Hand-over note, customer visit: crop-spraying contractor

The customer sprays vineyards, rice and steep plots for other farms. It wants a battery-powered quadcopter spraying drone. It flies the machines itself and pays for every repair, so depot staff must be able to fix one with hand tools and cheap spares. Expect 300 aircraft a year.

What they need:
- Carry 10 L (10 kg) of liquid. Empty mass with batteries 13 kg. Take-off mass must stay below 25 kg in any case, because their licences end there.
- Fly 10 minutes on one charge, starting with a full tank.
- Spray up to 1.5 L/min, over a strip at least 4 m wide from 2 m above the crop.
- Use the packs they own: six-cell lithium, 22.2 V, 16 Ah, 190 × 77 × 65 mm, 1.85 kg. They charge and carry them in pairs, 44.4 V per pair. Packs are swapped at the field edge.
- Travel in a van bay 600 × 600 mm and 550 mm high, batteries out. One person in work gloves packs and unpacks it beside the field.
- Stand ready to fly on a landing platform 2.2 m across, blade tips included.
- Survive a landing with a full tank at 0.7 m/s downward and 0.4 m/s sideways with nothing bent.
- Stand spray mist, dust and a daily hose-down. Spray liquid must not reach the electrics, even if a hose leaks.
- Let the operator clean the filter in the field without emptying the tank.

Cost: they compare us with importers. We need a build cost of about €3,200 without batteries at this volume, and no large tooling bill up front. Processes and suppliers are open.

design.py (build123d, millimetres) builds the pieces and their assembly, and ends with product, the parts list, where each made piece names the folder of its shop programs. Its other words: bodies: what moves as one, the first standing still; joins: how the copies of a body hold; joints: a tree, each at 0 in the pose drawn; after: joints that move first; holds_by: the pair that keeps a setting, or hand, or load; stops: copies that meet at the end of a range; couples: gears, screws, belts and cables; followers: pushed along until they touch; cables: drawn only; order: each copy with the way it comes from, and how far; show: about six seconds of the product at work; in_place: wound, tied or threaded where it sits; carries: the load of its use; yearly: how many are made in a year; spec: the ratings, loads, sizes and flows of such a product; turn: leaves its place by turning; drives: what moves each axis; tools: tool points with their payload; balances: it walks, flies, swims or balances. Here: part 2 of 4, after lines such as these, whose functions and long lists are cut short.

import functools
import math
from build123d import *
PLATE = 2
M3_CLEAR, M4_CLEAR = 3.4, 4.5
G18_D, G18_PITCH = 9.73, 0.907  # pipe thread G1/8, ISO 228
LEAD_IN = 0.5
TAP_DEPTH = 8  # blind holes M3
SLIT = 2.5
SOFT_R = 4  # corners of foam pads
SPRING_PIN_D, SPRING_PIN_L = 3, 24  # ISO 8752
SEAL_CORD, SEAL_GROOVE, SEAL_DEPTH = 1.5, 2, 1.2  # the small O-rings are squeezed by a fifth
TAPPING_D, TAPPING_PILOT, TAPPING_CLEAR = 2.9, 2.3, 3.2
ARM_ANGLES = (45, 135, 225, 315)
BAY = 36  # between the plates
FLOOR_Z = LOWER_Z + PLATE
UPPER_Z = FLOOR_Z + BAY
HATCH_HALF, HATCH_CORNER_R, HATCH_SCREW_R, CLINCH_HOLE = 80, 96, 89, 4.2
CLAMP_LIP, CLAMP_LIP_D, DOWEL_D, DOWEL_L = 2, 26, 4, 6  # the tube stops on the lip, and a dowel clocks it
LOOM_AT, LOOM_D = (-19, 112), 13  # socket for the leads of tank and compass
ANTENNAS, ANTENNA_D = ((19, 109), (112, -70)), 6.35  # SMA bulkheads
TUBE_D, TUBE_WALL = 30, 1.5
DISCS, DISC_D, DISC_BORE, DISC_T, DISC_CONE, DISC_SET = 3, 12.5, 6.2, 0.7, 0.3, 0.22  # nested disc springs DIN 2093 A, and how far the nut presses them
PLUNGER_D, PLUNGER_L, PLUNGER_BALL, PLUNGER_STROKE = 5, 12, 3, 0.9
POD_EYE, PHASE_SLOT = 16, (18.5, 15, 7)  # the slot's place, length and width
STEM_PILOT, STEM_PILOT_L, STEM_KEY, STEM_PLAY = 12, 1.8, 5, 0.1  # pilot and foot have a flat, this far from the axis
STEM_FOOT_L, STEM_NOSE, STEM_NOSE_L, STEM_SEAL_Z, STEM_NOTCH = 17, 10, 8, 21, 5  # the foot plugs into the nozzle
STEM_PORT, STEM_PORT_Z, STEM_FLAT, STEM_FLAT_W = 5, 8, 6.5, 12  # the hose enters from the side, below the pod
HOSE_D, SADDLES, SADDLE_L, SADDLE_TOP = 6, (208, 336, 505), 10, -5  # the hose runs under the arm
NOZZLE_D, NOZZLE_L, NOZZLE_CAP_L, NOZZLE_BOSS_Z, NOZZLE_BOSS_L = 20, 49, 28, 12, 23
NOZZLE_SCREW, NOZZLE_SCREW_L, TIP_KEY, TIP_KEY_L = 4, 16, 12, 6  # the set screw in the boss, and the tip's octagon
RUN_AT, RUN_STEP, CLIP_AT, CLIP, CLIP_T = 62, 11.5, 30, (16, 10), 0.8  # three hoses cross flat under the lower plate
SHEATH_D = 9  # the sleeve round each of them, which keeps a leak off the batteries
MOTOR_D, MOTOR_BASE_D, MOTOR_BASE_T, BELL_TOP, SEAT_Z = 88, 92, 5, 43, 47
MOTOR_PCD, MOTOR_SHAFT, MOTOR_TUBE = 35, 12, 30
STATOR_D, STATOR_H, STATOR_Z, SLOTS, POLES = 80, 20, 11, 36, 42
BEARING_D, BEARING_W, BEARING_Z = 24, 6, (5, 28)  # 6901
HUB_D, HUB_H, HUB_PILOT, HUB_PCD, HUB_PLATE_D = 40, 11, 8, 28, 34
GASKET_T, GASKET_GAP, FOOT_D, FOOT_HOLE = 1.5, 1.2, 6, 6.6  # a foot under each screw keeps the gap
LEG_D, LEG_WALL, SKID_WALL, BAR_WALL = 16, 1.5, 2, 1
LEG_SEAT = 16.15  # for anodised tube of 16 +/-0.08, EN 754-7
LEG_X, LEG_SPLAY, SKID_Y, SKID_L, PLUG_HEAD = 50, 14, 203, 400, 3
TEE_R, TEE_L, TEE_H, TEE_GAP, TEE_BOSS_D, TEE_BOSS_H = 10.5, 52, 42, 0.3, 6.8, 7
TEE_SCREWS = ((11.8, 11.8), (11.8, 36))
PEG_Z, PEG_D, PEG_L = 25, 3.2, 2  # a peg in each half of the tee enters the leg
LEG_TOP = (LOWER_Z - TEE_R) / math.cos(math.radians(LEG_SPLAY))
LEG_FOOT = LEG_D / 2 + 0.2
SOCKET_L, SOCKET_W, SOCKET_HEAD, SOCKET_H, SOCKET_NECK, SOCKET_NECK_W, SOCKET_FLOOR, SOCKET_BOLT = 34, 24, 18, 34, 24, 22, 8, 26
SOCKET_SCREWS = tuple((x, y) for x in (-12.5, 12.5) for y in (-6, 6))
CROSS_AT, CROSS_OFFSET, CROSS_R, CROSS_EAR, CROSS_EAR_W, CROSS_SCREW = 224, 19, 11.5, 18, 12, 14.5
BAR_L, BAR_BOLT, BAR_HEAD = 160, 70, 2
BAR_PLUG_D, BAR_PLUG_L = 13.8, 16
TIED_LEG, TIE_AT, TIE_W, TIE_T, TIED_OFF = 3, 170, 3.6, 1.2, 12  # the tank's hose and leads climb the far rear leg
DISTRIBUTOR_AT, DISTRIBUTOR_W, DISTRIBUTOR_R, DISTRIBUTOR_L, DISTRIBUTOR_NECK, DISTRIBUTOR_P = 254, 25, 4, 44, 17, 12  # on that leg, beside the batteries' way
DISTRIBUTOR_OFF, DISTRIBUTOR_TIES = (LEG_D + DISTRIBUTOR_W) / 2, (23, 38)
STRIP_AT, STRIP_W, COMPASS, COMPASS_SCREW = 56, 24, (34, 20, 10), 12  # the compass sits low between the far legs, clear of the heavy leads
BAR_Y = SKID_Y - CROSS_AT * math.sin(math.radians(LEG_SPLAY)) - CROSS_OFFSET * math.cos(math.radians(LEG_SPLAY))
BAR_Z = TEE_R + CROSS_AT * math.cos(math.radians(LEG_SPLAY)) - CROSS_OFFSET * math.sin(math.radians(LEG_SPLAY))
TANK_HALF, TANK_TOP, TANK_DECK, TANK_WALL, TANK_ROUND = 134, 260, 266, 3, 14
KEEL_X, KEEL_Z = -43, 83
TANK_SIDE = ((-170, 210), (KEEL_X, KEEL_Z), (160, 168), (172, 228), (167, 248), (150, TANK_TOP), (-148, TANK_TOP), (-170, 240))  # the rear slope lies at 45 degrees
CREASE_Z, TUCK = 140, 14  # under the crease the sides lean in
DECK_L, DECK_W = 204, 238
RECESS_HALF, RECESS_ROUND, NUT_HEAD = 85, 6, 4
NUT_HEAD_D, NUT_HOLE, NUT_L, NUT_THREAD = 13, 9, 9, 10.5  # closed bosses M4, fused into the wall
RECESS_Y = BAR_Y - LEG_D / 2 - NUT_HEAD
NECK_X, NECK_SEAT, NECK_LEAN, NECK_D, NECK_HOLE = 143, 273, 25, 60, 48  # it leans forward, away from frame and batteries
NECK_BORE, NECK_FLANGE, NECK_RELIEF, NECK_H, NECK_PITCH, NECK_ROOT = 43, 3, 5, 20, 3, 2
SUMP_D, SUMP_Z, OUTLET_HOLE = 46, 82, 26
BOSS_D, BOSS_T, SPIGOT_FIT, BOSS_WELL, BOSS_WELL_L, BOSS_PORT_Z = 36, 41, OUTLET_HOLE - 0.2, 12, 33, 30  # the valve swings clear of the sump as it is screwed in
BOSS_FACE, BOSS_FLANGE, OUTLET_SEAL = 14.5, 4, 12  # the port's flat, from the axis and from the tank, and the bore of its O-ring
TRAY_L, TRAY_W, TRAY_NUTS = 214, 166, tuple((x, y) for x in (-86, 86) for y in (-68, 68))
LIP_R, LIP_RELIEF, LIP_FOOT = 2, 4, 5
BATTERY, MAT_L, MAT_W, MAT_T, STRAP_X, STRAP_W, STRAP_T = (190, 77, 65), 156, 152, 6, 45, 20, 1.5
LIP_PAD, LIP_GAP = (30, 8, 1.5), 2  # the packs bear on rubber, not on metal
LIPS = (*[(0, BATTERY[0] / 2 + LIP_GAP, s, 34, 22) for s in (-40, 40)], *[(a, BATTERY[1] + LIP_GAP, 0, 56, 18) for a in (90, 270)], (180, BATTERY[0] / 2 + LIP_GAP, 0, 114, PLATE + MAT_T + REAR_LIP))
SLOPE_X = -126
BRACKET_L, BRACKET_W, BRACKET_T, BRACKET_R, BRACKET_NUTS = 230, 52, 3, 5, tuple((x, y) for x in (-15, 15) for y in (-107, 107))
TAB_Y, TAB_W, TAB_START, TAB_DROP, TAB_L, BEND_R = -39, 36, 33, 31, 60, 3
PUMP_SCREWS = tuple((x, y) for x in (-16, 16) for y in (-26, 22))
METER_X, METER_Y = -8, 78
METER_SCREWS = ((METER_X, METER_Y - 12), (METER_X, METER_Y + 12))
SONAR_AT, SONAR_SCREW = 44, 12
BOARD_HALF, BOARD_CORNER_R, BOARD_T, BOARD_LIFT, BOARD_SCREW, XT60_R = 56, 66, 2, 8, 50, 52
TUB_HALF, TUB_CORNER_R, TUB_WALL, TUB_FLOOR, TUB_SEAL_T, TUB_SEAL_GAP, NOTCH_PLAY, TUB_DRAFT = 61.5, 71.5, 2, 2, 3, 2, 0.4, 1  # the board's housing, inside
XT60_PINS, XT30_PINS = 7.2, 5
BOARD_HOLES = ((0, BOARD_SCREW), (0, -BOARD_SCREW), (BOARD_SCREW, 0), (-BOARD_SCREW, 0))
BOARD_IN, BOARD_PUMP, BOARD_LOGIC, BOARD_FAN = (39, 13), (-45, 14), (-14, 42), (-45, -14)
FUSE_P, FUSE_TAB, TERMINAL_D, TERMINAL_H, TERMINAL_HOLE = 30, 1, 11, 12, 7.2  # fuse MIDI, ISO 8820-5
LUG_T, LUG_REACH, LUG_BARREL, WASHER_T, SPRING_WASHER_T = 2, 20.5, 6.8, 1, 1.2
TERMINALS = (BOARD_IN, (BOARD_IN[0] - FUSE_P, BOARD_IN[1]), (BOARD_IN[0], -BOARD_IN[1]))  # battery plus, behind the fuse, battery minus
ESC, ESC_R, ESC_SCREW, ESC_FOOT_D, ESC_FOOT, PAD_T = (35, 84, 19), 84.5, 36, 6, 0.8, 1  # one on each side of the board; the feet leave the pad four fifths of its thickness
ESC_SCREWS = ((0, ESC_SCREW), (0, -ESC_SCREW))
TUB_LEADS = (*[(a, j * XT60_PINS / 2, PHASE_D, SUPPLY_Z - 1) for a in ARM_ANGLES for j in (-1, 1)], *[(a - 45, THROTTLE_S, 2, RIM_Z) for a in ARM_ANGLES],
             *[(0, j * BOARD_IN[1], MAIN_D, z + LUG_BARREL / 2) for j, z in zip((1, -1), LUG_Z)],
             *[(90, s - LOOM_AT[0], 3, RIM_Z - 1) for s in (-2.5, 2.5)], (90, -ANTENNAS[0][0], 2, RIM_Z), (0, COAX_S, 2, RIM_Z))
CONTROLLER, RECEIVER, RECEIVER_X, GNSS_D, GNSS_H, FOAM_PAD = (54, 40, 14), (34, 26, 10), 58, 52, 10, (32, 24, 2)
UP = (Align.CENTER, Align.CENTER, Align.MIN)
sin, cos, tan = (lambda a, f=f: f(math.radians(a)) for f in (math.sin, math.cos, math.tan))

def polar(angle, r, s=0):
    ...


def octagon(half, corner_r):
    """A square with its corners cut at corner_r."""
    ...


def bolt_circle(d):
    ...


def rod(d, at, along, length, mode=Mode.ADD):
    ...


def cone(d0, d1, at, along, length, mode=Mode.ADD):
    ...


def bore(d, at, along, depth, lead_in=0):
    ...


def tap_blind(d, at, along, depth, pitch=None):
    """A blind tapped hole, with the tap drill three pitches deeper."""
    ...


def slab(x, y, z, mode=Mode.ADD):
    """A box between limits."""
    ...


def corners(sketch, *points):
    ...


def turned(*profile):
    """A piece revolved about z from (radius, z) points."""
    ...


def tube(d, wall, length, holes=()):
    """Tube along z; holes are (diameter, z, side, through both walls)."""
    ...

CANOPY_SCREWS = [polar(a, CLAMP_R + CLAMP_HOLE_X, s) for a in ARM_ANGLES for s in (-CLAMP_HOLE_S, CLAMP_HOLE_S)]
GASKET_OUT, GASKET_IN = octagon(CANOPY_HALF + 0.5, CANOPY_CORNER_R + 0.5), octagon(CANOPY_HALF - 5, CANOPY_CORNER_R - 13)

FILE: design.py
def make_canopy_gasket():
    """Keeps spray from creeping under the rim; the canopy breathes only through its two membranes."""
    with BuildPart() as gasket:
        with BuildSketch():
            Polygon(*GASKET_OUT, align=None)
            Polygon(*GASKET_IN, align=None, mode=Mode.SUBTRACT)
            with Locations(*CANOPY_SCREWS):
                Circle(FOOT_HOLE / 2, mode=Mode.SUBTRACT)
        extrude(amount=GASKET_T)
    return gasket.part


def make_foam_pad():
    with BuildPart() as pad:
        with BuildSketch():
            RectangleRounded(*FOAM_PAD[:2], SOFT_R)
        extrude(amount=FOAM_PAD[2])
    return pad.part


# ------------------------------------------------------------------ landing gear
LEG_L = LEG_TOP - SOCKET_FLOOR - LEG_FOOT
LEG_BOLT = LEG_TOP - SOCKET_BOLT - LEG_FOOT


def make_leg():
    return tube(LEG_D, LEG_WALL, LEG_L, [(M3_CLEAR, LEG_BOLT, (1, 0, 0), True), (SPRING_PIN_D, CROSS_AT - LEG_FOOT, (1, 0, 0), True), (M3_CLEAR, PEG_Z - LEG_FOOT, (0, 1, 0), True)])


def make_skid():
    return tube(LEG_D, SKID_WALL, SKID_L - 2 * PLUG_HEAD)


def make_tank_bar():
    return tube(LEG_D, BAR_WALL, BAR_L, [(M4_CLEAR, BAR_L / 2 + side * BAR_BOLT, (1, 0, 0), True) for side in (-1, 1)])


def make_bar_plug():
    """Closes the bar's end and keeps the tank's bolt from crushing it; origin under the head."""
    r, head = BAR_PLUG_D / 2, LEG_D / 2
    with BuildPart() as plug:
        add(turned((0, -BAR_PLUG_L), (r - LEAD_IN, -BAR_PLUG_L), (r, LEAD_IN - BAR_PLUG_L), (r, 0), (head, 0), (head, BAR_HEAD - LEAD_IN), (head - LEAD_IN, BAR_HEAD), (0, BAR_HEAD)))
        bore(M4_CLEAR, (-head, 0, BAR_BOLT - BAR_L / 2), (1, 0, 0), LEG_D)
    return plug.part


def make_leg_socket():
    """Origin where the leg's axis meets the plate; z runs up the leg, and the seat is slanted by the splay."""
    seat = Plane(Rot(LEG_SPLAY, 0, 0))
    with BuildPart() as socket:
        with BuildSketch(Plane.XY.offset(-SOCKET_HEAD)):
            RectangleRounded(SOCKET_L, SOCKET_W, 3)
        extrude(amount=2 * SOCKET_HEAD)
        split(bisect_by=seat, keep=Keep.BOTTOM)
        with BuildSketch(Plane.XY.offset(-SOCKET_H)):
            RectangleRounded(SOCKET_NECK, SOCKET_NECK_W, 8)
        extrude(amount=SOCKET_H - SOCKET_HEAD)
        bore(LEG_SEAT, (0, 0, -SOCKET_H), (0, 0, 1), SOCKET_H - SOCKET_FLOOR, LEAD_IN)
        bore(M3_CLEAR, (-SOCKET_L, 0, -SOCKET_BOLT), (1, 0, 0), 2 * SOCKET_L)
        bore(3, (0, 0, -SOCKET_BOLT), (0, 1, 0), SOCKET_W)  # the set screw presses the leg outward, as a landing does
        for point in SOCKET_SCREWS:
            tap_blind(3, seat.from_local_coords(point), -seat.z_dir, TAP_DEPTH)
    return socket.part


def make_cross_clamp():
    """Clamps on the leg (z), where a pin sets its height, and carries the tank bar (x)."""
    with BuildPart() as clamp:
        with BuildSketch(Plane.XY.offset(-CROSS_R)) as plan:
            Circle(CROSS_R)
            Rectangle(2 * CROSS_R, CROSS_OFFSET, align=(Align.CENTER, Align.MIN))
            Rectangle(CROSS_EAR_W, CROSS_EAR, align=(Align.CENTER, Align.MAX))
            fillet(corners(plan, *[(side * CROSS_EAR_W / 2, 1.5 - CROSS_R) for side in (-1, 1)]), 3.2)
        extrude(amount=2 * CROSS_R)
        rod(2 * CROSS_R, (-CROSS_R, CROSS_OFFSET, 0), (1, 0, 0), 2 * CROSS_R)
        bore(LEG_SEAT, (0, 0, CROSS_R), (0, 0, -1), 2 * CROSS_R, LEAD_IN)
        bore(LEG_SEAT, (CROSS_R, CROSS_OFFSET, 0), (-1, 0, 0), 2 * CROSS_R, LEAD_IN)
        slab((-SLIT / 2, SLIT / 2), (-CROSS_EAR, 0), (-CROSS_R, CROSS_R), Mode.SUBTRACT)
        bore(M3_CLEAR, (0, -CROSS_SCREW, 0), (1, 0, 0), CROSS_R)
        bore(3, (0, -CROSS_SCREW, 0), (-1, 0, 0), CROSS_R)
        bore(3, (0, CROSS_OFFSET, 0), (0, 0, -1), 2 * CROSS_R)
        bore(SPRING_PIN_D, (-LEG_D, 0, 0), (1, 0, 0), 2 * LEG_D)
    return clamp.part


def tee_hollows():
    """The two tube seats, less the peg, and the screw holes."""
    with BuildPart() as hollows:
        rod(LEG_D, (-TEE_L, 0, 0), (1, 0, 0), 2 * TEE_L)
        rod(LEG_D, (0, 0, LEG_FOOT - 3), (0, 0, 1), 2 * TEE_H)
        cone(PEG_D, PEG_D - 0.2, (0, LEG_D / 2, PEG_Z), (0, -1, 0), PEG_L, Mode.SUBTRACT)
        for x, z in TEE_SCREWS:
            cone(TAPPING_CLEAR + 0.15, TAPPING_CLEAR, (x, 0, z), (0, 1, 0), TEE_BOSS_H)
            cone(TAPPING_PILOT + 0.1, TAPPING_PILOT - 0.05, (-x, 0, z), (0, 1, 0), TEE_BOSS_H)
    return hollows.part


def make_skid_tee():
    """Half of the tee, open toward -y; two of them, turned against each other, screw together."""
    with BuildPart() as tee:
        rod(2 * TEE_R, (-TEE_L, 0, 0), (1, 0, 0), 2 * TEE_L)
        rod(2 * TEE_R - 0.4, (0, 0, 0), (0, 0, 1), 2 * TEE_H)
        for x, z in TEE_SCREWS:
            for side in (-1, 1):
                cone(TEE_BOSS_D + 0.3, TEE_BOSS_D, (side * x, 0, z), (0, 1, 0), TEE_BOSS_H)
        with BuildSketch(Plane.XZ.offset(-TEE_GAP)):
            with Locations((0, TEE_H)):
                Rectangle(TEE_L, 2 * TEE_H, align=(Align.CENTER, Align.MAX))
        extrude(amount=-2 * TEE_R, taper=1, mode=Mode.INTERSECT)
        add(tee_hollows(), mode=Mode.SUBTRACT)
    return tee.part


def make_compass_strip():
    """A tie goes through each slot, round the leg and over the strip's end."""
    with BuildPart() as strip:
        with BuildSketch():
            RectangleRounded(2 * LEG_X + LEG_D, STRIP_W, 3)
            with Locations(*[(side * (LEG_X - LEG_D / 2 - 1.5), 0) for side in (-1, 1)]):
                RectangleRounded(3, TIE_W + 2, 0.8, mode=Mode.SUBTRACT)
            with Locations((-COMPASS_SCREW, 0), (COMPASS_SCREW, 0)):
                Circle(M3_CLEAR / 2, mode=Mode.SUBTRACT)
        extrude(amount=PLATE)
    return strip.part


# ------------------------------------------------------------------ tank
NECK = Plane((NECK_X, 0, NECK_SEAT), x_dir=(cos(NECK_LEAN), 0, -sin(NECK_LEAN)), z_dir=(sin(NECK_LEAN), 0, cos(NECK_LEAN)))
SLOPE = Plane((SLOPE_X, 0, KEEL_Z + KEEL_X - SLOPE_X), x_dir=(1, 0, -1), z_dir=(-1, 0, -1))
NUT_SEATS = ([Plane((x, y, TANK_DECK)) for x, y in TRAY_NUTS]
             + [Plane((x, side * RECESS_Y, BAR_Z), z_dir=(0, side, 0)) for side in (-1, 1) for x in (-BAR_BOLT, BAR_BOLT)]
             + [Plane(SLOPE.from_local_coords(point), z_dir=SLOPE.z_dir) for point in BRACKET_NUTS])


def tank_recess(side, grow):
    """The pocket in one side whose roof bears on the cross clamps."""
    roof = lambda y: BAR_Z + (CROSS_R + grow) / cos(LEG_SPLAY) + (y - BAR_Y) * tan(LEG_SPLAY)
    floor, mouth, sill = RECESS_Y - grow, TANK_HALF + 15, BAR_Z - CROSS_R - 2 - grow * tan(20)
    with BuildPart() as recess:
        with BuildSketch(Plane.YZ):
            Polygon((side * floor, sill), (side * mouth, sill - (mouth - floor) / tan(40)), (side * mouth, roof(mouth)), (side * floor, roof(floor)), align=None)
        extrude(amount=RECESS_HALF + grow, both=True)
        fillet([e for e in recess.edges() if abs(e.center().Y) < mouth - 1], 3 + grow)
    return recess.part


@functools.cache
def tank_body(inset):
    with BuildPart() as core:
        with BuildSketch(Plane.XZ):
            Polygon(*TANK_SIDE, align=None)
            offset(amount=-TANK_ROUND, kind=Kind.INTERSECTION)
        extrude(amount=TANK_HALF - TANK_ROUND, both=True)
        for side in (-1, 1):
            split(bisect_by=Plane((0, side * TANK_HALF, CREASE_Z), z_dir=(0, side * cos(TUCK), -sin(TUCK))).offset(-TANK_ROUND), keep=Keep.BOTTOM)
    with BuildPart() as body:
        add(core.part)
        offset(amount=TANK_ROUND - inset, kind=Kind.ARC)
        with BuildSketch(Plane.XY.offset(TANK_TOP - inset)):  # the raised deck under the batteries
            RectangleRounded(DECK_L - 0.8 * inset, DECK_W - 0.8 * inset, 12)
        extrude(amount=TANK_DECK - TANK_TOP, taper=40)
        rod(NECK_D - 2 * inset, NECK.offset(-inset).origin, -NECK.z_dir, 45)
        fillet([e for e in body.edges(Select.NEW) if e.center().Z < TANK_TOP + 1], 2.5 + inset)
        cone(SUMP_D - 1.2 * inset, SUMP_D + 58 - 1.2 * inset, (KEEL_X, 0, SUMP_Z + inset), (0, 0, 1), 65)
        for side in (-1, 1):
            add(tank_recess(side, inset), mode=Mode.SUBTRACT)
            fillet(body.edges(Select.NEW), RECESS_ROUND - inset)
    return body.part


def make_tank():
    with BuildPart() as tank:
        add(tank_body(0))
        add(tank_body(TANK_WALL), mode=Mode.SUBTRACT)
        for seat in NUT_SEATS:
            bore(NUT_HOLE, seat.origin, -seat.z_dir, TANK_WALL + 1)
        bore(NECK_HOLE, NECK.origin, -NECK.z_dir, TANK_WALL + 1)
        bore(OUTLET_HOLE, (KEEL_X, 0, SUMP_Z), (0, 0, 1), TANK_WALL + 1)
    return tank.part


def make_filler_neck():
    """Welded on the tank; thread 60 x 3 for the cap."""
    r, inside, spigot, root, thread_foot = NECK_D / 2, NECK_BORE / 2, NECK_HOLE / 2 - 0.1, NECK_D / 2 - NECK_ROOT, NECK_FLANGE + NECK_RELIEF
    return turned((inside, -TANK_WALL), (spigot - LEAD_IN, -TANK_WALL), (spigot, LEAD_IN - TANK_WALL), (spigot, 0), (r, 0), (r, NECK_FLANGE), (root, NECK_FLANGE), (root, thread_foot),
                  (r, thread_foot), (r, NECK_H - NECK_ROOT), (root, NECK_H), (inside, NECK_H))


def make_outlet_boss():
    """Welded under the sump; a well, with a port G1/8 in its side. The valve's shoulder seals on an O-ring in the flat round the port."""
    r, well, spigot, port = BOSS_D / 2, BOSS_WELL / 2, SPIGOT_FIT / 2, Plane((0, BOSS_FACE, -BOSS_PORT_Z), z_dir=(0, 1, 0))
    with BuildPart() as boss:
        add(turned((0, -BOSS_T), (r - LEAD_IN, -BOSS_T), (r, LEAD_IN - BOSS_T), (r, 0), (spigot, 0), (spigot, TANK_WALL - LEAD_IN), (spigot - LEAD_IN, TANK_WALL),
                   (well, TANK_WALL), (well, -BOSS_WELL_L), (0, -BOSS_WELL_L - well / tan(59))))
        slab((-r, r), (BOSS_FACE, r), (-BOSS_T, -BOSS_FLANGE), Mode.SUBTRACT)
        with BuildSketch(port):
            Circle((OUTLET_SEAL + SEAL_CORD + SEAL_GROOVE) / 2)
            Circle((OUTLET_SEAL + SEAL_CORD - SEAL_GROOVE) / 2, mode=Mode.SUBTRACT)
        extrude(amount=-SEAL_DEPTH, mode=Mode.SUBTRACT)
        bore(G18_D, port.origin, -port.z_dir, BOSS_FACE - well / 2)
    return boss.part


def tray_floor():
    """The part of the tray that stays flat, cut back to the foot of each lip."""
    with BuildSketch() as floor:
        RectangleRounded(TRAY_L, TRAY_W, 3)
        with Locations(*TRAY_NUTS):
            Circle(M4_CLEAR / 2, mode=Mode.SUBTRACT)
        with Locations(*[(i * STRAP_X, j * TRAY_W / 2) for i in (-1, 1) for j in (-1, 1)]):  # strap notches
            RectangleRounded(STRAP_W + 8, TRAY_W - 2 * BATTERY[1], 2, mode=Mode.SUBTRACT)
        with GridLocations(60, 76, 3, 2):
            RectangleRounded(42, 44, 8, mode=Mode.SUBTRACT)
        with Locations((NECK_X, 0)):
            Rectangle(2 * (NECK_X - BATTERY[0] / 2 - LIP_GAP + LIP_FOOT), NECK_D, mode=Mode.SUBTRACT)
        for a, face, middle, width, _ in LIPS:
            with Locations(Rot(0, 0, a) * Pos(face - LIP_FOOT, middle)):
                Rectangle(TRAY_L, width + 2 * LIP_RELIEF, align=(Align.MIN, Align.CENTER), mode=Mode.SUBTRACT)
    return floor.sketch


def make_battery_tray():
    with BuildPart() as tray:
        extrude(tray_floor(), amount=PLATE, dir=(0, 0, 1))
        for a, face, middle, width, height in LIPS:
            foot = face - LIP_FOOT
            with BuildSketch(Plane(Rot(0, 0, a) * Pos(0, middle) * Plane.XZ.location)) as lip:
                Polygon((foot, 0), (face + PLATE, 0), (face + PLATE, height), (face, height), (face, PLATE), (foot, PLATE), align=None)
                fillet(corners(lip, (face + PLATE, 0)), LIP_R + PLATE)
                fillet(corners(lip, (face, PLATE)), LIP_R)
            extrude(amount=width / 2, both=True)
    return tray.part


def make_lip_pad():
    with BuildPart() as pad:
        with BuildSketch():
            RectangleRounded(*LIP_PAD[:2], LIP_R)
        extrude(amount=LIP_PAD[2])
    return pad.part


def make_battery_mat():
    with BuildPart() as mat:
        with BuildSketch():
            RectangleRounded(MAT_L, MAT_W, SOFT_R)
        extrude(amount=MAT_T)
    return mat.part


TAB_KNEE = Vector(TAB_START, 0, 0) + Vector(cos(45), 0, sin(45)) * TAB_DROP  # outer corner of the second bend
TAB = Plane(TAB_KNEE + Vector(0, TAB_Y, 0), x_dir=(-1, 0, 1), z_dir=(-1, 0, -1))  # underside of the level tab; z points up


def make_pump_bracket():
    """Plate on the tank's rear slope, with a tab bent down and then level for the height sensor."""
    first, knee = (TAB_START, 0), (TAB_KNEE.X, TAB_KNEE.Z)
    tip = (knee[0] - TAB_L * cos(45), knee[1] + TAB_L * sin(45))
    inside = [(tip[0] - BRACKET_T * cos(45), tip[1] - BRACKET_T * sin(45)), (knee[0] - BRACKET_T * math.sqrt(2), knee[1]), (TAB_START - BRACKET_T * tan(22.5), BRACKET_T)]
    with BuildPart() as bracket:
        with BuildSketch():
            RectangleRounded(BRACKET_W, BRACKET_L, BRACKET_R)
            with Locations(*BRACKET_NUTS):
                Circle(M4_CLEAR / 2, mode=Mode.SUBTRACT)
            with Locations(*PUMP_SCREWS, *METER_SCREWS):
                Circle(M3_CLEAR / 2, mode=Mode.SUBTRACT)
        extrude(amount=BRACKET_T)
        with BuildSketch(Plane.XZ.offset(-TAB_Y)) as tab:
            Polygon((BRACKET_W / 2, 0), first, knee, tip, *inside, (BRACKET_W / 2, BRACKET_T), align=None)
            fillet(corners(tab, first, knee), BEND_R + BRACKET_T)
            fillet(corners(tab, *inside[1:]), BEND_R)
        extrude(amount=TAB_W / 2, both=True)
        for y in (-SONAR_SCREW, SONAR_SCREW):
            bore(M3_CLEAR, TAB.from_local_coords((SONAR_AT, y)), TAB.z_dir, BRACKET_T)
    return bracket.part


def tub_outline(grow):
    return octagon(TUB_HALF + grow, TUB_CORNER_R + grow)


def tub_body(grow, z):
    with BuildPart() as body:
        with BuildSketch(Plane.XY.offset(z)) as outline:
            Polygon(*tub_outline(grow), align=None)
            fillet(outline.vertices(), 3 + grow)
        extrude(amount=BAY - TUB_SEAL_GAP - z, taper=-TUB_DRAFT)
    return body.part


def make_board_housing():
    """Shuts the board off from the open bay. Each lead drops, with its lug or plug on, into a notch of the rim and is bedded in putty that stays soft; the notches also keep the lugs from turning."""
    with BuildPart() as tub:
        add(tub_body(TUB_WALL, 0))
        add(tub_body(0, TUB_FLOOR), mode=Mode.SUBTRACT)
        for x, y in BOARD_HOLES:
            bore(M3_CLEAR, (x, y, 0), (0, 0, 1), TUB_FLOOR)
        for a, s, d, z in TUB_LEADS:
            r, high = (d + NOTCH_PLAY) / 2, UPPER_Z - z
            with BuildSketch(Plane(Rot(0, 0, a) * Pos(TUB_HALF - 1, s, z - FLOOR_Z) * Plane.YZ.location)):
                Circle(r)
                Polygon((-r, 0), (r, 0), (r + high * tan(TUB_DRAFT), high), (-r - high * tan(TUB_DRAFT), high), align=None)
            extrude(amount=TUB_CORNER_R - TUB_HALF + 3 * TUB_WALL, mode=Mode.SUBTRACT)
    return tub.part


TUB_SEAL_IN, TUB_SEAL_OUT = tub_outline(-0.5), tub_outline(TUB_WALL + 2)


def make_housing_gasket():
    """Closed-cell foam between the housing's rim and the upper plate."""
    with BuildPart() as gasket:
        with BuildSketch():
            Polygon(*TUB_SEAL_OUT, align=None)
            Polygon(*TUB_SEAL_IN, align=None, mode=Mode.SUBTRACT)
        extrude(amount=TUB_SEAL_T)
    return gasket.part


def make_thermal_pad():
    with BuildPart() as pad:
        with BuildSketch():
            RectangleRounded(*ESC[:2], SOFT_R)
            with Locations(*ESC_SCREWS):
                Circle(FOOT_HOLE / 2, mode=Mode.SUBTRACT)
        extrude(amount=PAD_T)
    return pad.part


def make_power_board():
    with BuildPart() as board:
        with BuildSketch():
            Polygon(*octagon(BOARD_HALF, BOARD_CORNER_R), align=None)
            with Locations(*BOARD_HOLES):
                Circle(1.6, mode=Mode.SUBTRACT)
            with Locations(*[polar(a, XT60_R, side * XT60_PINS / 2) for a in ARM_ANGLES for side in (-1, 1)]):  # plated holes of the heavy pins
                Circle(4.5 / 2, mode=Mode.SUBTRACT)
            with Locations(*TERMINALS):
                Circle(TERMINAL_HOLE / 2, mode=Mode.SUBTRACT)
            with Locations(*[(BOARD_PUMP[0], BOARD_PUMP[1] + side * XT30_PINS / 2) for side in (-1, 1)]):
                Circle(1.8 / 2, mode=Mode.SUBTRACT)
        extrude(amount=BOARD_T)
    return board.part


# ------------------------------------------------------------------ bought pieces
def hexagon(across, z, height, mode=Mode.ADD):
    with Locations((0, 0, z)):
        add(Solid.extrude(Face(Wire.make_polygon([polar(60 * k, across / math.sqrt(3)) for k in range(6)])), (0, 0, height)), mode=mode)


def shank(d, length):
    return (0, -length), (0.38 * d, -length), (d / 2, 0.12 * d - length), (d / 2, 0)


def cap_screw(d, length):
    """ISO 4762"""
    head, key = {3: (5.5, 2.5), 4: (7, 3)}[d]
    with BuildPart() as screw:
        add(turned(*shank(d, length), (head / 2, 0), (head / 2, 0.9 * d), (head / 2 - 0.1 * d, d), (0, d)))
        hexagon(key, 0.45 * d, d, Mode.SUBTRACT)
    return screw.part


def button_screw(d, length):
    """ISO 7380"""
    head, high = 1.9 * d, 0.55 * d
    with BuildPart() as screw:
        with BuildSketch(Plane.XZ):
            with BuildLine():
                Polyline((0.4 * d, high), (0, high), *shank(d, length), (head / 2, 0), (head / 2, 0.15 * high))
                RadiusArc((head / 2, 0.15 * high), (0.4 * d, high), -1.1 * d)
            make_face()
        revolve(axis=Axis.Z)
        hexagon(0.64 * d, 0.3 * high, d, Mode.SUBTRACT)
    return screw.part


def tapping_screw(length):
    with BuildPart() as screw:
        add(turned((0, -length), (0.3, -length), (TAPPING_D / 2, 2.3 - length), (TAPPING_D / 2, 0), (2.75, 0), (2.75, 1.4), (1.8, 2.4), (0, 2.4)))
        with Locations((0, 0, 1.1)):
            with PolarLocations(0, 2, angular_range=180):
                Box(2.8, 0.7, 2, align=UP, mode=Mode.SUBTRACT)
    return screw.part


def nut(d, across, height, collar=0):
    with BuildPart() as piece:
        hexagon(across, 0, height)
        if collar:
            cone(0.95 * across, 0.8 * across, (0, 0, height), (0, 0, 1), collar)
        Hole(d / 2)
    return piece.part


def ring(outside, inside, height, z=0):
    return turned((inside / 2, z), (outside / 2, z), (outside / 2, z + height), (inside / 2, z + height))


def set_screw(d, length, tip_d, tip):
    """Origin in the top face; tip is the length of its nylon end or dog point."""
    with BuildPart() as screw:
        add(turned(*shank(d, length - tip), (0, 0)))
        rod(tip_d, (0, 0, -length), (0, 0, 1), length / 2)
        hexagon(d / 2, -0.4 * d, d, Mode.SUBTRACT)
    return screw.part


def make_dowel():
    r = DOWEL_D / 2
    return turned((0, 0), (r - 0.4, 0), (r, 0.4), (r, DOWEL_L - 0.4), (r - 0.4, DOWEL_L), (0, DOWEL_L))


def make_spring_pin():
    """As it sits in its hole, from z = 0 down."""
    r, wall = SPRING_PIN_D / 2, 0.6
    with BuildPart() as pin:
        add(turned((r - wall, 0), (r - wall / 2, 0), (r, -wall), (r, wall - SPRING_PIN_L), (r - wall / 2, -SPRING_PIN_L), (r - wall, -SPRING_PIN_L)))
        slab((-0.18, 0.18), (-r, 0), (-SPRING_PIN_L, 0), Mode.SUBTRACT)
    return pin.part


def make_detent_body():
    """Ball plunger; its nose lies at z = 0, and its spring is not drawn."""
    r, room, mouth = PLUNGER_D / 2, PLUNGER_BALL / 2 + 0.05, PLUNGER_BALL / 2 - 0.04
    with BuildPart() as body:
        add(turned(*shank(PLUNGER_D, PLUNGER_L)[:-1], (r, -0.4), (r - 0.4, 0), (mouth, 0), (mouth, -0.2), (room, -0.2), (room, -0.6 * PLUNGER_L), (0, -0.6 * PLUNGER_L)))
        slab((-r, r), (-0.4, 0.4), (-PLUNGER_L, 0.9 - PLUNGER_L), Mode.SUBTRACT)
    return body.part


def make_detent_ball():
    with BuildPart() as ball:
        Sphere(PLUNGER_BALL / 2)
    return ball.part


def make_disc_spring():
    """Unloaded, standing on its outer edge."""
    return turned((DISC_D / 2, 0), (DISC_D / 2, DISC_T), (DISC_BORE / 2, DISC_T + DISC_CONE), (DISC_BORE / 2, DISC_CONE))


def make_spring_washer():
    """DIN 127 B M5, pressed flat."""
    with BuildPart() as washer:
        add(ring(9.2, 5.1, SPRING_WASHER_T))
        slab((0, 5), (-0.15, 0.15), (0, SPRING_WASHER_T), Mode.SUBTRACT)
    return washer.part


def o_ring(inside, cord):
    with BuildPart() as seal:
        Torus((inside + cord) / 2, cord / 2)
    return seal.part


def make_clinch_nut():
    return turned((1.5, -0.9), (CLINCH_HOLE / 2, -0.9), (CLINCH_HOLE / 2, 0), (3.15, 0), (3.15, 1.5), (1.5, 1.5))


BLIND_RIVET_D = 3.2  # body diameter
BLIND_RIVET_GRIP = 3.7  # sleeve and tube
BLIND_RIVET_HEAD = 6.7  # head diameter
BLIND_RIVET_RIM = 0.45  # thickness of the head's rim, over the sheet
BLIND_RIVET_CROWN = 1.3  # height of the head over the sheet
BLIND_RIVET_SINK = 0.0  # depth of the 120 degree countersink, 0 for a dome head
BLIND_RIVET_BULB = 4.6  # diameter of the set blind end
BLIND_RIVET_MANDREL = 2  # mandrel diameter


def make_blind_rivet_body():
    bore, back = BLIND_RIVET_MANDREL / 2, -BLIND_RIVET_GRIP
    with BuildPart() as body:
        with BuildSketch(Plane.XZ):
            with BuildLine():
                Polyline((BLIND_RIVET_HEAD / 2, BLIND_RIVET_RIM), (BLIND_RIVET_HEAD / 2, 0), (BLIND_RIVET_D / 2, -BLIND_RIVET_SINK), (BLIND_RIVET_D / 2, back))
                Spline((BLIND_RIVET_D / 2, back), (BLIND_RIVET_BULB / 2, back - 0.4 * BLIND_RIVET_D), (0.54 * BLIND_RIVET_D, back - BLIND_RIVET_D), tangents=((1, 0), (-0.2, -1)))  # swollen by the mandrel
                Polyline((0.54 * BLIND_RIVET_D, back - BLIND_RIVET_D), (bore, back - BLIND_RIVET_D), (bore, BLIND_RIVET_CROWN))
                ThreePointArc((bore, BLIND_RIVET_CROWN), (0.32 * BLIND_RIVET_HEAD, BLIND_RIVET_RIM + 0.72 * (BLIND_RIVET_CROWN - BLIND_RIVET_RIM)), (BLIND_RIVET_HEAD / 2, BLIND_RIVET_RIM))
            make_face()
        revolve(axis=Axis.Z)
    return body.part


def make_blind_rivet_mandrel():
    top, tail = 0.3 * BLIND_RIVET_CROWN, -BLIND_RIVET_GRIP - BLIND_RIVET_D
    with BuildPart() as mandrel:
        with Locations((0, 0, (top + tail) / 2)):
            Cylinder(BLIND_RIVET_MANDREL / 2, top - tail)  # broken off inside the head
        with Locations((0, 0, tail - 0.2 * BLIND_RIVET_D)):
            Cylinder(0.46 * BLIND_RIVET_D, 0.4 * BLIND_RIVET_D)
        fillet(mandrel.edges().group_by(Axis.Z)[0], 0.25 * BLIND_RIVET_D)
    return mandrel.part


HEXAGON_STANDOFF_M = 3  # thread, major diameter
HEXAGON_STANDOFF_L = 8  # length
HEXAGON_STANDOFF_AF = 5.5  # width across flats
HEXAGON_STANDOFF_DEPTH = 4.0  # thread depth from each end; half of L where it runs right through

def make_hexagon_standoff_standoff():
    up = (Align.CENTER, Align.CENTER, Align.MIN)
    with BuildPart() as standoff:
        Cylinder(0.59 * HEXAGON_STANDOFF_AF, HEXAGON_STANDOFF_L, align=up)
        chamfer(standoff.edges().filter_by(GeomType.CIRCLE), 0.08 * HEXAGON_STANDOFF_AF)  # turned ends, which cut the hexagon's corners
        with BuildSketch():
            RegularPolygon(HEXAGON_STANDOFF_AF / 2, 6, major_radius=False, rotation=30)
        extrude(amount=HEXAGON_STANDOFF_L, mode=Mode.INTERSECT)
        with Locations((0, 0, 0), (0, 0, HEXAGON_STANDOFF_L - HEXAGON_STANDOFF_DEPTH)):
            Cylinder(HEXAGON_STANDOFF_M / 2, HEXAGON_STANDOFF_DEPTH, align=up, mode=Mode.SUBTRACT)  # threads, at their major diameter
    return standoff.part


RUBBER_GROMMET_HOLE = 20  # hole in the panel
RUBBER_GROMMET_T = 2  # panel thickness
RUBBER_GROMMET_BORE = 15  # bore, which passes the small plugs
RUBBER_GROMMET_OD = 25  # flange diameter
RUBBER_GROMMET_F = 2  # flange thickness, each side
RUBBER_GROMMET_H = 6  # height over all


def rubber_grommet(hole, way, outside):
    with BuildPart() as grommet:
        with Locations((0, 0, RUBBER_GROMMET_F / 2), (0, 0, -RUBBER_GROMMET_T - RUBBER_GROMMET_F / 2)):
            Cylinder(outside / 2, RUBBER_GROMMET_F)
        fillet(grommet.edges(), 0.4 * RUBBER_GROMMET_F)
        with Locations((0, 0, -RUBBER_GROMMET_T / 2)):
            Cylinder(hole / 2, RUBBER_GROMMET_T)  # the groove that the panel sits in
        bore(way, (0, 0, RUBBER_GROMMET_F), (0, 0, -1), RUBBER_GROMMET_H)
        fillet(grommet.edges().filter_by(GeomType.CIRCLE).filter_by(lambda e: abs(e.radius - way / 2) < 0.01), 0.2 * RUBBER_GROMMET_F)
    return grommet.part


def make_tank_boss():
    """Of the tank's own plastic and closed at its end; origin on the tank's face."""
    head, spigot, floor = NUT_HEAD_D / 2, NUT_HOLE / 2, NUT_HEAD - NUT_THREAD
    return turned((0, -NUT_L), (spigot - 1, -NUT_L), (spigot, 1 - NUT_L), (spigot, 0), (head, 0), (head, NUT_HEAD), (2, NUT_HEAD), (2, floor), (0, floor))


VALVE_BORE, VALVE_L, VALVE_DEEP, VALVE_MALE, VALVE_AF, VALVE_BALL, VALVE_STEM, VALVE_NECK, VALVE_H, VALVE_REACH = 6, 39, 7.5, 7, 17, 8.4, 5, 15.5, 25, 22


def make_valve_body():
    """Mini ball valve; the passage runs along x, the male end at -x."""
    shoulder = VALVE_MALE - VALVE_L / 2
    with BuildPart() as body:
        rod(VALVE_AF - 1, (shoulder, 0, 0), (1, 0, 0), VALVE_L - VALVE_MALE)
        for start, length in ((shoulder, 5), (VALVE_L / 2, -VALVE_DEEP - 2)):
            with BuildSketch(Plane.YZ.offset(start)):
                RegularPolygon(VALVE_AF / 2, 6, major_radius=False)
            extrude(amount=length)
        rod(G18_D, (shoulder, 0, 0), (-1, 0, 0), VALVE_MALE)
        rod(2 * VALVE_STEM, (0, 0, 0), (0, 0, 1), VALVE_NECK)
        bore(VALVE_BORE, (-VALVE_L / 2, 0, 0), (1, 0, 0), VALVE_L)
        bore(G18_D, (VALVE_L / 2, 0, 0), (-1, 0, 0), VALVE_DEEP)
        Sphere(VALVE_BALL / 2 + 0.15, mode=Mode.SUBTRACT)
        bore(VALVE_STEM + 0.2, (0, 0, 0), (0, 0, 1), VALVE_H)
    return body.part


def make_valve_handle():
    """Ball, stem and T handle, open."""
    with BuildPart() as handle:
        Sphere(VALVE_BALL / 2)
        rod(VALVE_STEM, (0, 0, 0), (0, 0, 1), VALVE_H - 1)
        bore(VALVE_BORE, (-VALVE_BALL, 0, 0), (1, 0, 0), 2 * VALVE_BALL)
        with BuildSketch(Plane.XY.offset(VALVE_H)):
            Circle(VALVE_STEM)
            SlotOverall(VALVE_REACH, 5.5)
        extrude(amount=VALVE_NECK + 0.3 - VALVE_H)
        fillet(handle.faces().sort_by(Axis.Z)[-1].edges(), 0.8)
    return handle.part


def make_skid_plug():
    r, inside = LEG_D / 2, LEG_D / 2 - SKID_WALL
    return turned((0, 0), (4.5, 0), (4.5, -11), (inside - 0.8, -11), (inside, -10), (inside, 0), (r, 0), (r, PLUG_HEAD - 1), (r - 1, PLUG_HEAD), (0, PLUG_HEAD))


INSERT_DEPTH = 6  # of the tapped holes M3 in controllers, pump, meter and sensor


def make_motor_base():
    with BuildPart() as base:
        top, lower = BEARING_Z[1] + BEARING_W, BEARING_Z[0] + BEARING_W
        add(turned((BEARING_D / 2, 0), (MOTOR_BASE_D / 2 - 1, 0), (MOTOR_BASE_D / 2, 1), (MOTOR_BASE_D / 2, MOTOR_BASE_T), (MOTOR_D / 2 - 1, MOTOR_BASE_T), (MOTOR_D / 2 - 2, 2.5), (24, 2.5), (22, 8),
                   (MOTOR_TUBE / 2, 8), (MOTOR_TUBE / 2, top), (BEARING_D / 2, top), (BEARING_D / 2, BEARING_Z[1]), (10.5, BEARING_Z[1]), (10.5, lower), (BEARING_D / 2, lower)))
        with BuildSketch():
            with Locations(*bolt_circle(MOTOR_PCD)):
                Circle(2)
            with Locations((PHASE_SLOT[0], 0)):
                SlotOverall(*PHASE_SLOT[1:], rotation=90)
            with PolarLocations(36, 8, 22.5):
                Circle(4.5)  # air and drain holes
        extrude(amount=8, mode=Mode.SUBTRACT)
    return base.part


def make_motor_stator():
    with BuildPart() as stator:
        with BuildSketch(Plane.XY.offset(STATOR_Z)):
            Circle(STATOR_D / 2)
            Circle(MOTOR_TUBE / 2, mode=Mode.SUBTRACT)
            with PolarLocations(35.2, SLOTS):
                Rectangle(10.4, 3.2, mode=Mode.SUBTRACT)
            with PolarLocations(21.5, 6, 30):
                Circle(4.6, mode=Mode.SUBTRACT)
        extrude(amount=STATOR_H)
    return stator.part


def make_motor_windings():
    with BuildPart() as windings:
        for z in (STATOR_Z - 2.5, STATOR_Z + STATOR_H):
            add(ring(STATOR_D - 3, STATOR_D - 21, 2.5, z))
        with BuildSketch(Plane.XY.offset(STATOR_Z)):
            with PolarLocations(34.2, SLOTS):
                Rectangle(7.8, 3)
        extrude(amount=STATOR_H)
    return windings.part


def make_motor_bell():
    r, shaft, top = MOTOR_D / 2, MOTOR_SHAFT / 2, BEARING_Z[1] + BEARING_W
    with BuildPart() as bell:
        add(turned((0, BEARING_Z[0]), (shaft, BEARING_Z[0]), (shaft, top), (7.5, top), (7.5, top + 1), (HUB_D / 2 - 2, top + 1), (HUB_D / 2 + 2, BELL_TOP - 2.5), (r - 2, BELL_TOP - 2.5), (r - 2, BELL_TOP - 4), (r - 0.5, BELL_TOP - 4), (r, BELL_TOP - 3.5),
                   (r, BELL_TOP - 1.5), (r - 1.5, BELL_TOP), (HUB_D / 2, BELL_TOP), (HUB_D / 2, SEAT_Z), (HUB_PILOT / 2 - 0.03, SEAT_Z), (HUB_PILOT / 2 - 0.03, SEAT_Z + 7), (HUB_PILOT / 2 - 1, SEAT_Z + 8), (0, SEAT_Z + 8)))
        for x, y in bolt_circle(HUB_PCD):
            bore(3, (x, y, SEAT_Z), (0, 0, -1), 8.5)
        bore(5, (0, 0, BEARING_Z[0]), (0, 0, 1), 10)
    return bell.part


def make_motor_magnets():
    """The steel ring of the bell with its magnets."""
    with BuildPart() as magnets:
        add(ring(MOTOR_D, MOTOR_D - 3, BELL_TOP - 4 - MOTOR_BASE_T - 1, MOTOR_BASE_T + 1))
        with BuildSketch(Plane.XY.offset(STATOR_Z)):
            with PolarLocations(STATOR_D / 2 + 1.7, POLES):
                Rectangle(2.4, 4.8)
        extrude(amount=STATOR_H)
    return magnets.part


def make_motor_shaft_screw():
    with BuildPart() as screw:
        add(turned(*shank(5, 8), (7.5, 0), (7.5, 1.5), (4.5, 1.5), (3, 4), (0, 4)))
        hexagon(3, 1.5, 4, Mode.SUBTRACT)
    return screw.part


def make_motor_controller():
    """Potted in a finned aluminium case."""
    with BuildPart() as esc:
        with BuildSketch(Plane.XY.offset(ESC_FOOT)):
            RectangleRounded(*ESC[:2], 2)
        extrude(amount=ESC[2])
        with Locations((0, 0, ESC_FOOT + ESC[2])):
            with GridLocations(1, 4, 1, 13):
                Box(ESC[0], 2, 6, mode=Mode.SUBTRACT)
        for x, y in ESC_SCREWS:
            rod(ESC_FOOT_D, (x, y, 0), (0, 0, 1), ESC_FOOT)
            bore(3, (x, y, 0), (0, 0, 1), INSERT_DEPTH)
    return esc.part


def make_nozzle_body():
    """Hangs from z = 0; the anti-drip valve looks out along the arm."""
    with BuildPart() as body:
        add(turned((0, 0), (NOZZLE_D / 2 - 1, 0), (NOZZLE_D / 2, -1), (NOZZLE_D / 2, -NOZZLE_L), (8, -NOZZLE_L), (8, -NOZZLE_L - 16), (0, -NOZZLE_L - 16)))
        rod(16, (0, 0, -26), (1, 0, 0), 19)
        rod(25, (19, 0, -26), (1, 0, 0), 15)
        rod(10, (0, 0, -NOZZLE_BOSS_Z), (-1, 0, 0), NOZZLE_BOSS_L)
        for a in (90, 210, 330):
            bore(6, (34, 6.5 * cos(a), 6.5 * sin(a) - 26), (-1, 0, 0), 2)
        bore(STEM_PILOT, (0, 0, 0), (0, 0, -1), STEM_FOOT_L + LEAD_IN, LEAD_IN)
        bore(STEM_NOSE, (0, 0, -STEM_FOOT_L - LEAD_IN), (0, 0, -1), STEM_NOSE_L, LEAD_IN)
        bore(NOZZLE_SCREW, (0, 0, -NOZZLE_BOSS_Z), (-1, 0, 0), NOZZLE_BOSS_L)
        bore(4, (0, 0, 0), (0, 0, -1), NOZZLE_L + 16)
    return body.part


def tip_key(top, mode=Mode.ADD):
    add(Solid.extrude(Face(Wire.make_polygon([(x, y, top) for x, y in octagon(TIP_KEY / 2, TIP_KEY / 2)])), (0, 0, -TIP_KEY_L)), mode=mode)


def make_nozzle_cap():
    """Bayonet cap with two wings; its eight-sided seat holds the tip's slot."""
    with BuildPart() as cap:
        add(turned((8, 0), (13.5, 0), (13.5, -18), (10, -22), (10, -NOZZLE_CAP_L), (6, -NOZZLE_CAP_L), (6, -18), (8, -18)))
        for side in (-1, 1):
            with BuildSketch(Plane.YZ):
                Polygon((side * 13, -2), (side * 24, -12), (side * 24, -22), (side * 11, -19), align=None)
            extrude(amount=1.5, both=True)
        tip_key(-18, Mode.SUBTRACT)
    return cap.part


def make_nozzle_tip():
    with BuildPart() as tip:
        add(turned((2, 0), (8, 0), (8, -2), (6, -2), (6, -17), (4, -22), (0.5, -22), (0.5, -19), (2, -17)))
        tip_key(-2)
        bore(4, (0, 0, 0), (0, 0, -1), 2 + TIP_KEY_L)
        slab((-8, 8), (-0.6, 0.6), (-22, -20), Mode.SUBTRACT)  # the slot that spreads the fan
    return tip.part


STEM_FITTING_L, STEM_FITTING_THREAD, STEM_FITTING_GRIP = 18, 3.5, 14


def make_stem_fitting():
    with BuildPart() as fitting:
        add(turned(*shank(STEM_PORT, STEM_FITTING_THREAD), (5.5, 0), (5.5, STEM_FITTING_L - 2.5), (4, STEM_FITTING_L - 2.5), (4, STEM_FITTING_L - 1.4), (5, STEM_FITTING_L - 1.4), (5, STEM_FITTING_L), (0, STEM_FITTING_L)))
        Hole(1.25)
        hexagon(2.5, 0, STEM_FITTING_L, Mode.SUBTRACT)
        bore(HOSE_D + 0.2, (0, 0, STEM_FITTING_L), (0, 0, -1), STEM_FITTING_GRIP)
    return fitting.part


FITTING_THREAD, ELBOW_H, ELBOW_REACH, ELBOW_D, ELBOW_GRIP = 6, 15, 23.5, 15, 18.5


def make_outlet_elbow():
    with BuildPart() as elbow:
        add(turned(*shank(G18_D, FITTING_THREAD), (6, 0), (6, 5), (ELBOW_D / 2, 5), (ELBOW_D / 2, ELBOW_H + ELBOW_D / 2), (0, ELBOW_H + ELBOW_D / 2)))
        hexagon(13, 0, 5)
        rod(ELBOW_D - 0.6, (0, 0, ELBOW_H), (1, 0, 0), ELBOW_REACH)
        bore(5.6, (0, 0, -FITTING_THREAD), (0, 0, 1), ELBOW_H + 9)
        bore(5, (0, 0, ELBOW_H), (1, 0, 0), ELBOW_REACH)
        bore(8.2, (ELBOW_REACH, 0, ELBOW_H), (-1, 0, 0), ELBOW_GRIP)
    return elbow.part


STRAINER_L, STRAINER_BOWL, STRAINER_STEM, STRAINER_NECK = 40, 15, 8, 3  # from the pump's inlet to the end and to the bowl's axis; the stem stands out, so that the collet can be pressed


def make_strainer():
    """Its stem plugs straight into the pump's inlet; the mesh lies in a bowl that unscrews by hand"""
    with BuildPart() as strainer:
        add(turned(*shank(STRAINER_STEM, PORT_GRIP)[:-1], (STRAINER_STEM / 2, STRAINER_NECK), (7.5, STRAINER_NECK), (7.5, STRAINER_L), (0, STRAINER_L)))
        rod(22, (-9, 0, STRAINER_BOWL), (1, 0, 0), 40)
        Hole(2.5)
        bore(18, (-6, 0, STRAINER_BOWL), (1, 0, 0), 35)
        bore(8.2, (0, 0, STRAINER_L), (0, 0, -1), PORT_GRIP)
    return strainer.part


def make_cable_tie():
    """Round a leg, with the hose on one side and the leads on the other."""
    with BuildPart() as tie:
        with BuildSketch():
            Ellipse(LEG_D + TIE_T, LEG_D / 2 + TIE_T)
            Ellipse(LEG_D, LEG_D / 2, mode=Mode.SUBTRACT)
        extrude(amount=TIE_W / 2, both=True)
        slab((-3.2, 3.2), (LEG_D / 2 + 0.2, LEG_D / 2 + 4.6), (-3.1, 3.1))
    return tie.part


# the outlets to arms 1 to 4
DISTRIBUTOR_OUTLETS = [(i * DISTRIBUTOR_P / 2, j * DISTRIBUTOR_P / 2) for i, j in ((-1, -1), (1, -1), (1, 1), (-1, 1))]


def make_distributor():
    """Double Y: the inlet opens at z = 0 and the four outlets at the top."""
    room = DISTRIBUTOR_NECK + 3
    with BuildPart() as piece:
        rod(PORT_D + 2, (0, 0, 0), (0, 0, 1), DISTRIBUTOR_NECK)
        with BuildSketch(Plane.XY.offset(DISTRIBUTOR_NECK)):
            RectangleRounded(DISTRIBUTOR_W, DISTRIBUTOR_W, DISTRIBUTOR_R)
        extrude(amount=DISTRIBUTOR_L - DISTRIBUTOR_NECK)
        bore(8.2, (0, 0, 0), (0, 0, 1), PORT_GRIP)
        bore(6, (0, 0, 0), (0, 0, 1), room)
        bore(DISTRIBUTOR_W - 3, (0, 0, room), (0, 0, 1), 5)
        for x, y in DISTRIBUTOR_OUTLETS:
            bore(HOSE_D + 0.2, (x, y, DISTRIBUTOR_L), (0, 0, -1), PORT_GRIP)
            bore(4.5, (x, y, DISTRIBUTOR_L), (0, 0, -1), DISTRIBUTOR_L - room)
    return piece.part


def make_distributor_tie():
    """Round the leads, the leg and the distributor."""
    half = DISTRIBUTOR_W / 2 - DISTRIBUTOR_R
    core = [(-TIED_OFF, 0), *[(DISTRIBUTOR_OFF + i * half, j * half) for i, j in ((-1, -1), (1, -1), (1, 1), (-1, 1))]]
    with BuildPart() as tie:
        for grow, mode in ((TIE_T, Mode.ADD), (0, Mode.SUBTRACT)):
            with BuildSketch():
                Polygon(*core, align=None)
                offset(amount=DISTRIBUTOR_R + grow)
            extrude(amount=TIE_W / 2, both=True, mode=mode)
        slab((DISTRIBUTOR_OFF - 3.2, DISTRIBUTOR_OFF + 3.2), (-DISTRIBUTOR_W / 2 - 0.2, -DISTRIBUTOR_W / 2 - 4.6), (-3.1, 3.1))
    return tie.part


CLIP_DROP = CLIP_T + SHEATH_D / 2 + 0.1


def make_hose_clip():
    """Stuck under the plate at z = 0; the hose runs along x in its sleeve."""
    with BuildPart() as clip:
        with BuildSketch(Plane.YZ):
            Rectangle(CLIP[0], CLIP_T, align=(Align.CENTER, Align.MAX))
            Rectangle(2 * CLIP_DROP, CLIP_DROP, align=(Align.CENTER, Align.MAX))
            with Locations((0, -CLIP_DROP)):
                Circle(CLIP_DROP)
                Circle(CLIP_DROP - CLIP_T, mode=Mode.SUBTRACT)
        extrude(amount=CLIP[1] / 2, both=True)
    return clip.part


def make_hose_saddle():
    """Bonded under the arm's tube by its two wings; the hose slides in it."""
    r, hose, drop = TUBE_D / 2, HOSE_D / 2 + 0.1, (TUBE_D + HOSE_D) / 2
    lean = math.degrees(math.asin((r - hose) / drop))
    with BuildPart() as saddle:
        with BuildSketch():
            for grow, mode in ((TIE_T, Mode.ADD), (0, Mode.SUBTRACT)):
                Circle(r + grow, mode=mode)
                with Locations((0, -drop)):
                    Circle(hose + grow, mode=mode)
                x, y = polar(-lean, hose + grow)
                Polygon(polar(180 + lean, r + grow), (-x, y - drop), (x, y - drop), polar(-lean, r + grow), align=None, mode=mode)
            with Locations((0, SADDLE_TOP)):
                Rectangle(2 * TUBE_D, TUBE_D, align=(Align.CENTER, Align.MIN), mode=Mode.SUBTRACT)
        extrude(amount=SADDLE_L / 2, both=True)
    return saddle.part


def make_compass_tie():
    """Round a leg and the strip's end."""
    r = LEG_D / 2
    with BuildPart() as tie:
        with BuildSketch():
            for grow, mode in ((TIE_T, Mode.ADD), (0, Mode.SUBTRACT)):
                Circle(r + grow, mode=mode)
                Rectangle(LEG_D + 2 * grow, r + PLATE + grow, align=(Align.CENTER, Align.MIN), mode=mode)
            with Locations((0, -r - 2.4)):
                Rectangle(6.4, 4.4)
        extrude(amount=TIE_W / 2, both=True)
    return tie.part


FILLER_THREAD = 14


def make_filler_cap():
    r = NECK_D / 2
    with BuildPart() as cap:
        add(turned((1, 0), (r, 0), (r, -FILLER_THREAD), (r + 3, -FILLER_THREAD), (r + 3, 2), (r + 2, 3), (6, 3), (5, 5), (1, 5)))
        with Locations((0, 0, -FILLER_THREAD)):
            with PolarLocations(r + 3, 16):
                Box(2, 3, FILLER_THREAD + 1, align=UP)
    return cap.part


PUMP_AXIS, PUMP_INLET, PUMP_OUTLET, METER_INLET, METER_OUTLET = 21, (36, -68, 22), (-17, -26, 36), (-17, 44, 36), (METER_X + 30, METER_Y, 22)
PORT_D, PORT_L, PORT_GRIP = 13, 15, 12  # push-in ports for 8 mm hose
COLLET_D, COLLET_L, COLLET_BITE = 10, 6, 0.2


def push_in_port(mouth, inward):
    rod(PORT_D, mouth, inward, PORT_L)
    bore(8.2, mouth, inward, PORT_GRIP)


def make_pump_body():
    """Foot, motor can, crank case and valve head; z = 0 lies on the bracket."""
    with BuildPart() as body:
        slab((-20, 20), (-40, 27), (0, 6))
        rod(36, (0, -40, PUMP_AXIS), (0, 1, 0), 74)
        slab((-20, 20), (-60, -40), (0, 42))
        with BuildSketch(Plane.XZ.offset(60)):
            with Locations((0, 22)):
                RectangleRounded(44, 44, 5)
        extrude(amount=17)
        rod(28, (0, -77, 22), (0, -1, 0), 7)
        for x in (-16, 16):
            for z in (6, 38):
                rod(6, (x, -77, z), (0, -1, 0), 3)
        rod(PORT_D + 2, PUMP_INLET, (-1, 0, 0), PORT_L)
        bore(STRAINER_STEM, PUMP_INLET, (-1, 0, 0), PORT_GRIP)  # its seal is not drawn
        bore(COLLET_D, PUMP_INLET, (-1, 0, 0), COLLET_L)
        push_in_port(PUMP_OUTLET, (0, -1, 0))
        for x, y in PUMP_SCREWS:
            bore(3, (x, y, 0), (0, 0, 1), INSERT_DEPTH)
        bore(24, (0, -60, PUMP_AXIS), (0, 1, 0), 17)  # rooms of the eccentric, the rotor and the diaphragm
        bore(22, (0, -34, PUMP_AXIS), (0, 1, 0), 58)
        bore(6.05, (0, -60, PUMP_AXIS), (0, 1, 0), 94)
        bore(30, (0, -63, 22), (0, -1, 0), 10)
        bore(5, PUMP_INLET, (-1, 0, 0), PUMP_INLET[0])
        bore(4.5, PUMP_OUTLET, (0, -1, 0), 44)
        bore(4, (PUMP_OUTLET[0], -67, PUMP_OUTLET[2]), (-PUMP_OUTLET[0], 0, 22 - PUMP_OUTLET[2]), 15)
    return body.part


def make_pump_collet():
    """In the pump's inlet; its four jaws bite the strainer's stem until the collar is pressed."""
    r, outside, jaw = STRAINER_STEM / 2, COLLET_D / 2, (STRAINER_STEM - COLLET_BITE) / 2
    with BuildPart() as collet:
        add(turned((jaw, -COLLET_L), (outside, -COLLET_L), (outside, 1), (PORT_D / 2, 1), (PORT_D / 2, 2), (r, 2), (r, -2), (jaw, -3)))
        with Locations((0, 0, -COLLET_L)):
            with PolarLocations(r, 4):
                Box(r, 0.8, COLLET_L, align=UP, mode=Mode.SUBTRACT)
    return collet.part


def make_pump_rotor():
    with BuildPart() as rotor:
        rod(6, (0, -56, PUMP_AXIS), (0, 1, 0), 86.9)
        rod(21, (0, -33.9, PUMP_AXIS), (0, 1, 0), 57.8)
        rod(16, (0, -55, PUMP_AXIS + 1.5), (0, 1, 0), 9)  # the eccentric
    return rotor.part


def make_flow_meter():
    with BuildPart() as meter:
        with BuildSketch():
            with Locations((METER_X, METER_Y)):
                RectangleRounded(32, 42, 6)
        extrude(amount=43)
        push_in_port(METER_INLET, (0, 1, 0))
        push_in_port(METER_OUTLET, (-1, 0, 0))
        bore(26, (METER_X, METER_Y, 16), (0, 0, 1), 24.5)  # the turbine's room
        bore(5, METER_INLET, (0, 1, 0), METER_Y - METER_INLET[1])
        bore(5, METER_OUTLET, (-1, 0, 0), METER_OUTLET[0] - METER_X)
        for x, y in METER_SCREWS:
            bore(3, (x, y, 0), (0, 0, 1), INSERT_DEPTH)
    return meter.part


def case(length, width, height, edge=2):
    with BuildPart() as box:
        with BuildSketch():
            RectangleRounded(length, width, 2 * edge)
        extrude(amount=height)
        chamfer(box.edges().group_by(Axis.Z)[-1], edge / 2)
    return box.part


def make_height_sensor():
    """Looks along z."""
    with BuildPart() as sensor:
        add(case(28, 34, 12))
        rod(18, (0, 0, 12), (0, 0, 1), 7)
        bore(14, (0, 0, 19), (0, 0, -1), 2)
        for y in (-SONAR_SCREW, SONAR_SCREW):
            bore(3, (0, y, 0), (0, 0, 1), INSERT_DEPTH)
    return sensor.part


def make_compass():
    with BuildPart() as compass:
        add(case(*COMPASS))
        for x in (-COMPASS_SCREW, COMPASS_SCREW):
            bore(3, (x, 0, 0), (0, 0, 1), INSERT_DEPTH)
    return compass.part


ANTENNA_L, ANTENNA_STUD, ANTENNA_PITCH = 70, 9, 0.706  # SMA, 1/4-36


def make_antenna():
    """Hangs from z = 0, with its threaded stud through the plate."""
    with BuildPart() as antenna:
        add(turned((0, -ANTENNA_L), (2.5, -ANTENNA_L), (3.5, 1 - ANTENNA_L), (4.5, -12), (4.5, 0), (ANTENNA_D / 2, 0), (ANTENNA_D / 2, ANTENNA_STUD), (0, ANTENNA_STUD)))
        hexagon(10, -4, 4)
    return antenna.part


LOOM_FLANGE, LOOM_NOSE, LOOM_BACK, LOOM_PLUG = 2.5, 10, 12, 42


def make_loom_socket():
    """Its flange seals under the plate at z = 0; both ends are threaded."""
    r = LOOM_D / 2
    return turned((0, -LOOM_FLANGE - LOOM_NOSE), (r, -LOOM_FLANGE - LOOM_NOSE), (r, -LOOM_FLANGE), (9.5, -LOOM_FLANGE), (9.5, 0), (r, 0), (r, LOOM_BACK), (0, LOOM_BACK))


def make_loom_plug():
    return turned((0, -LOOM_PLUG), (5.5, -LOOM_PLUG), (7.5, 10 - LOOM_PLUG), (7.5, -14), (9.4, -14), (9.4, 0), (LOOM_D / 2, 0), (LOOM_D / 2, -LOOM_NOSE - 1), (0, -LOOM_NOSE - 1))


def make_battery():
    with BuildPart() as pack:
        Box(*BATTERY, align=UP)
        fillet(pack.edges(), 3)
    return pack.part


def make_battery_strap():
    width, height = 2 * BATTERY[1], PLATE + MAT_T + BATTERY[2]
    with BuildPart() as strap:
        with BuildSketch(Plane.YZ):
            with Locations((0, height / 2)):
                RectangleRounded(width + 2 * STRAP_T, height + 2 * STRAP_T, STRAP_T + 0.1)
                Rectangle(width, height, mode=Mode.SUBTRACT)
        extrude(amount=STRAP_W / 2, both=True)
    return strap.part


def keyed(length, width, z, height, mode=Mode.ADD):
    """A plug's outline, long along y, with two corners cut as its key."""
    y, x, key = length / 2, width / 2, width / 3.5
    add(Solid.extrude(Face(Wire.make_polygon([(-x, -y, z), (x, -y, z), (x, y - key, z), (x - key, y, z), (key - x, y, z), (-x, y - key, z)])), (0, 0, height)), mode=mode)
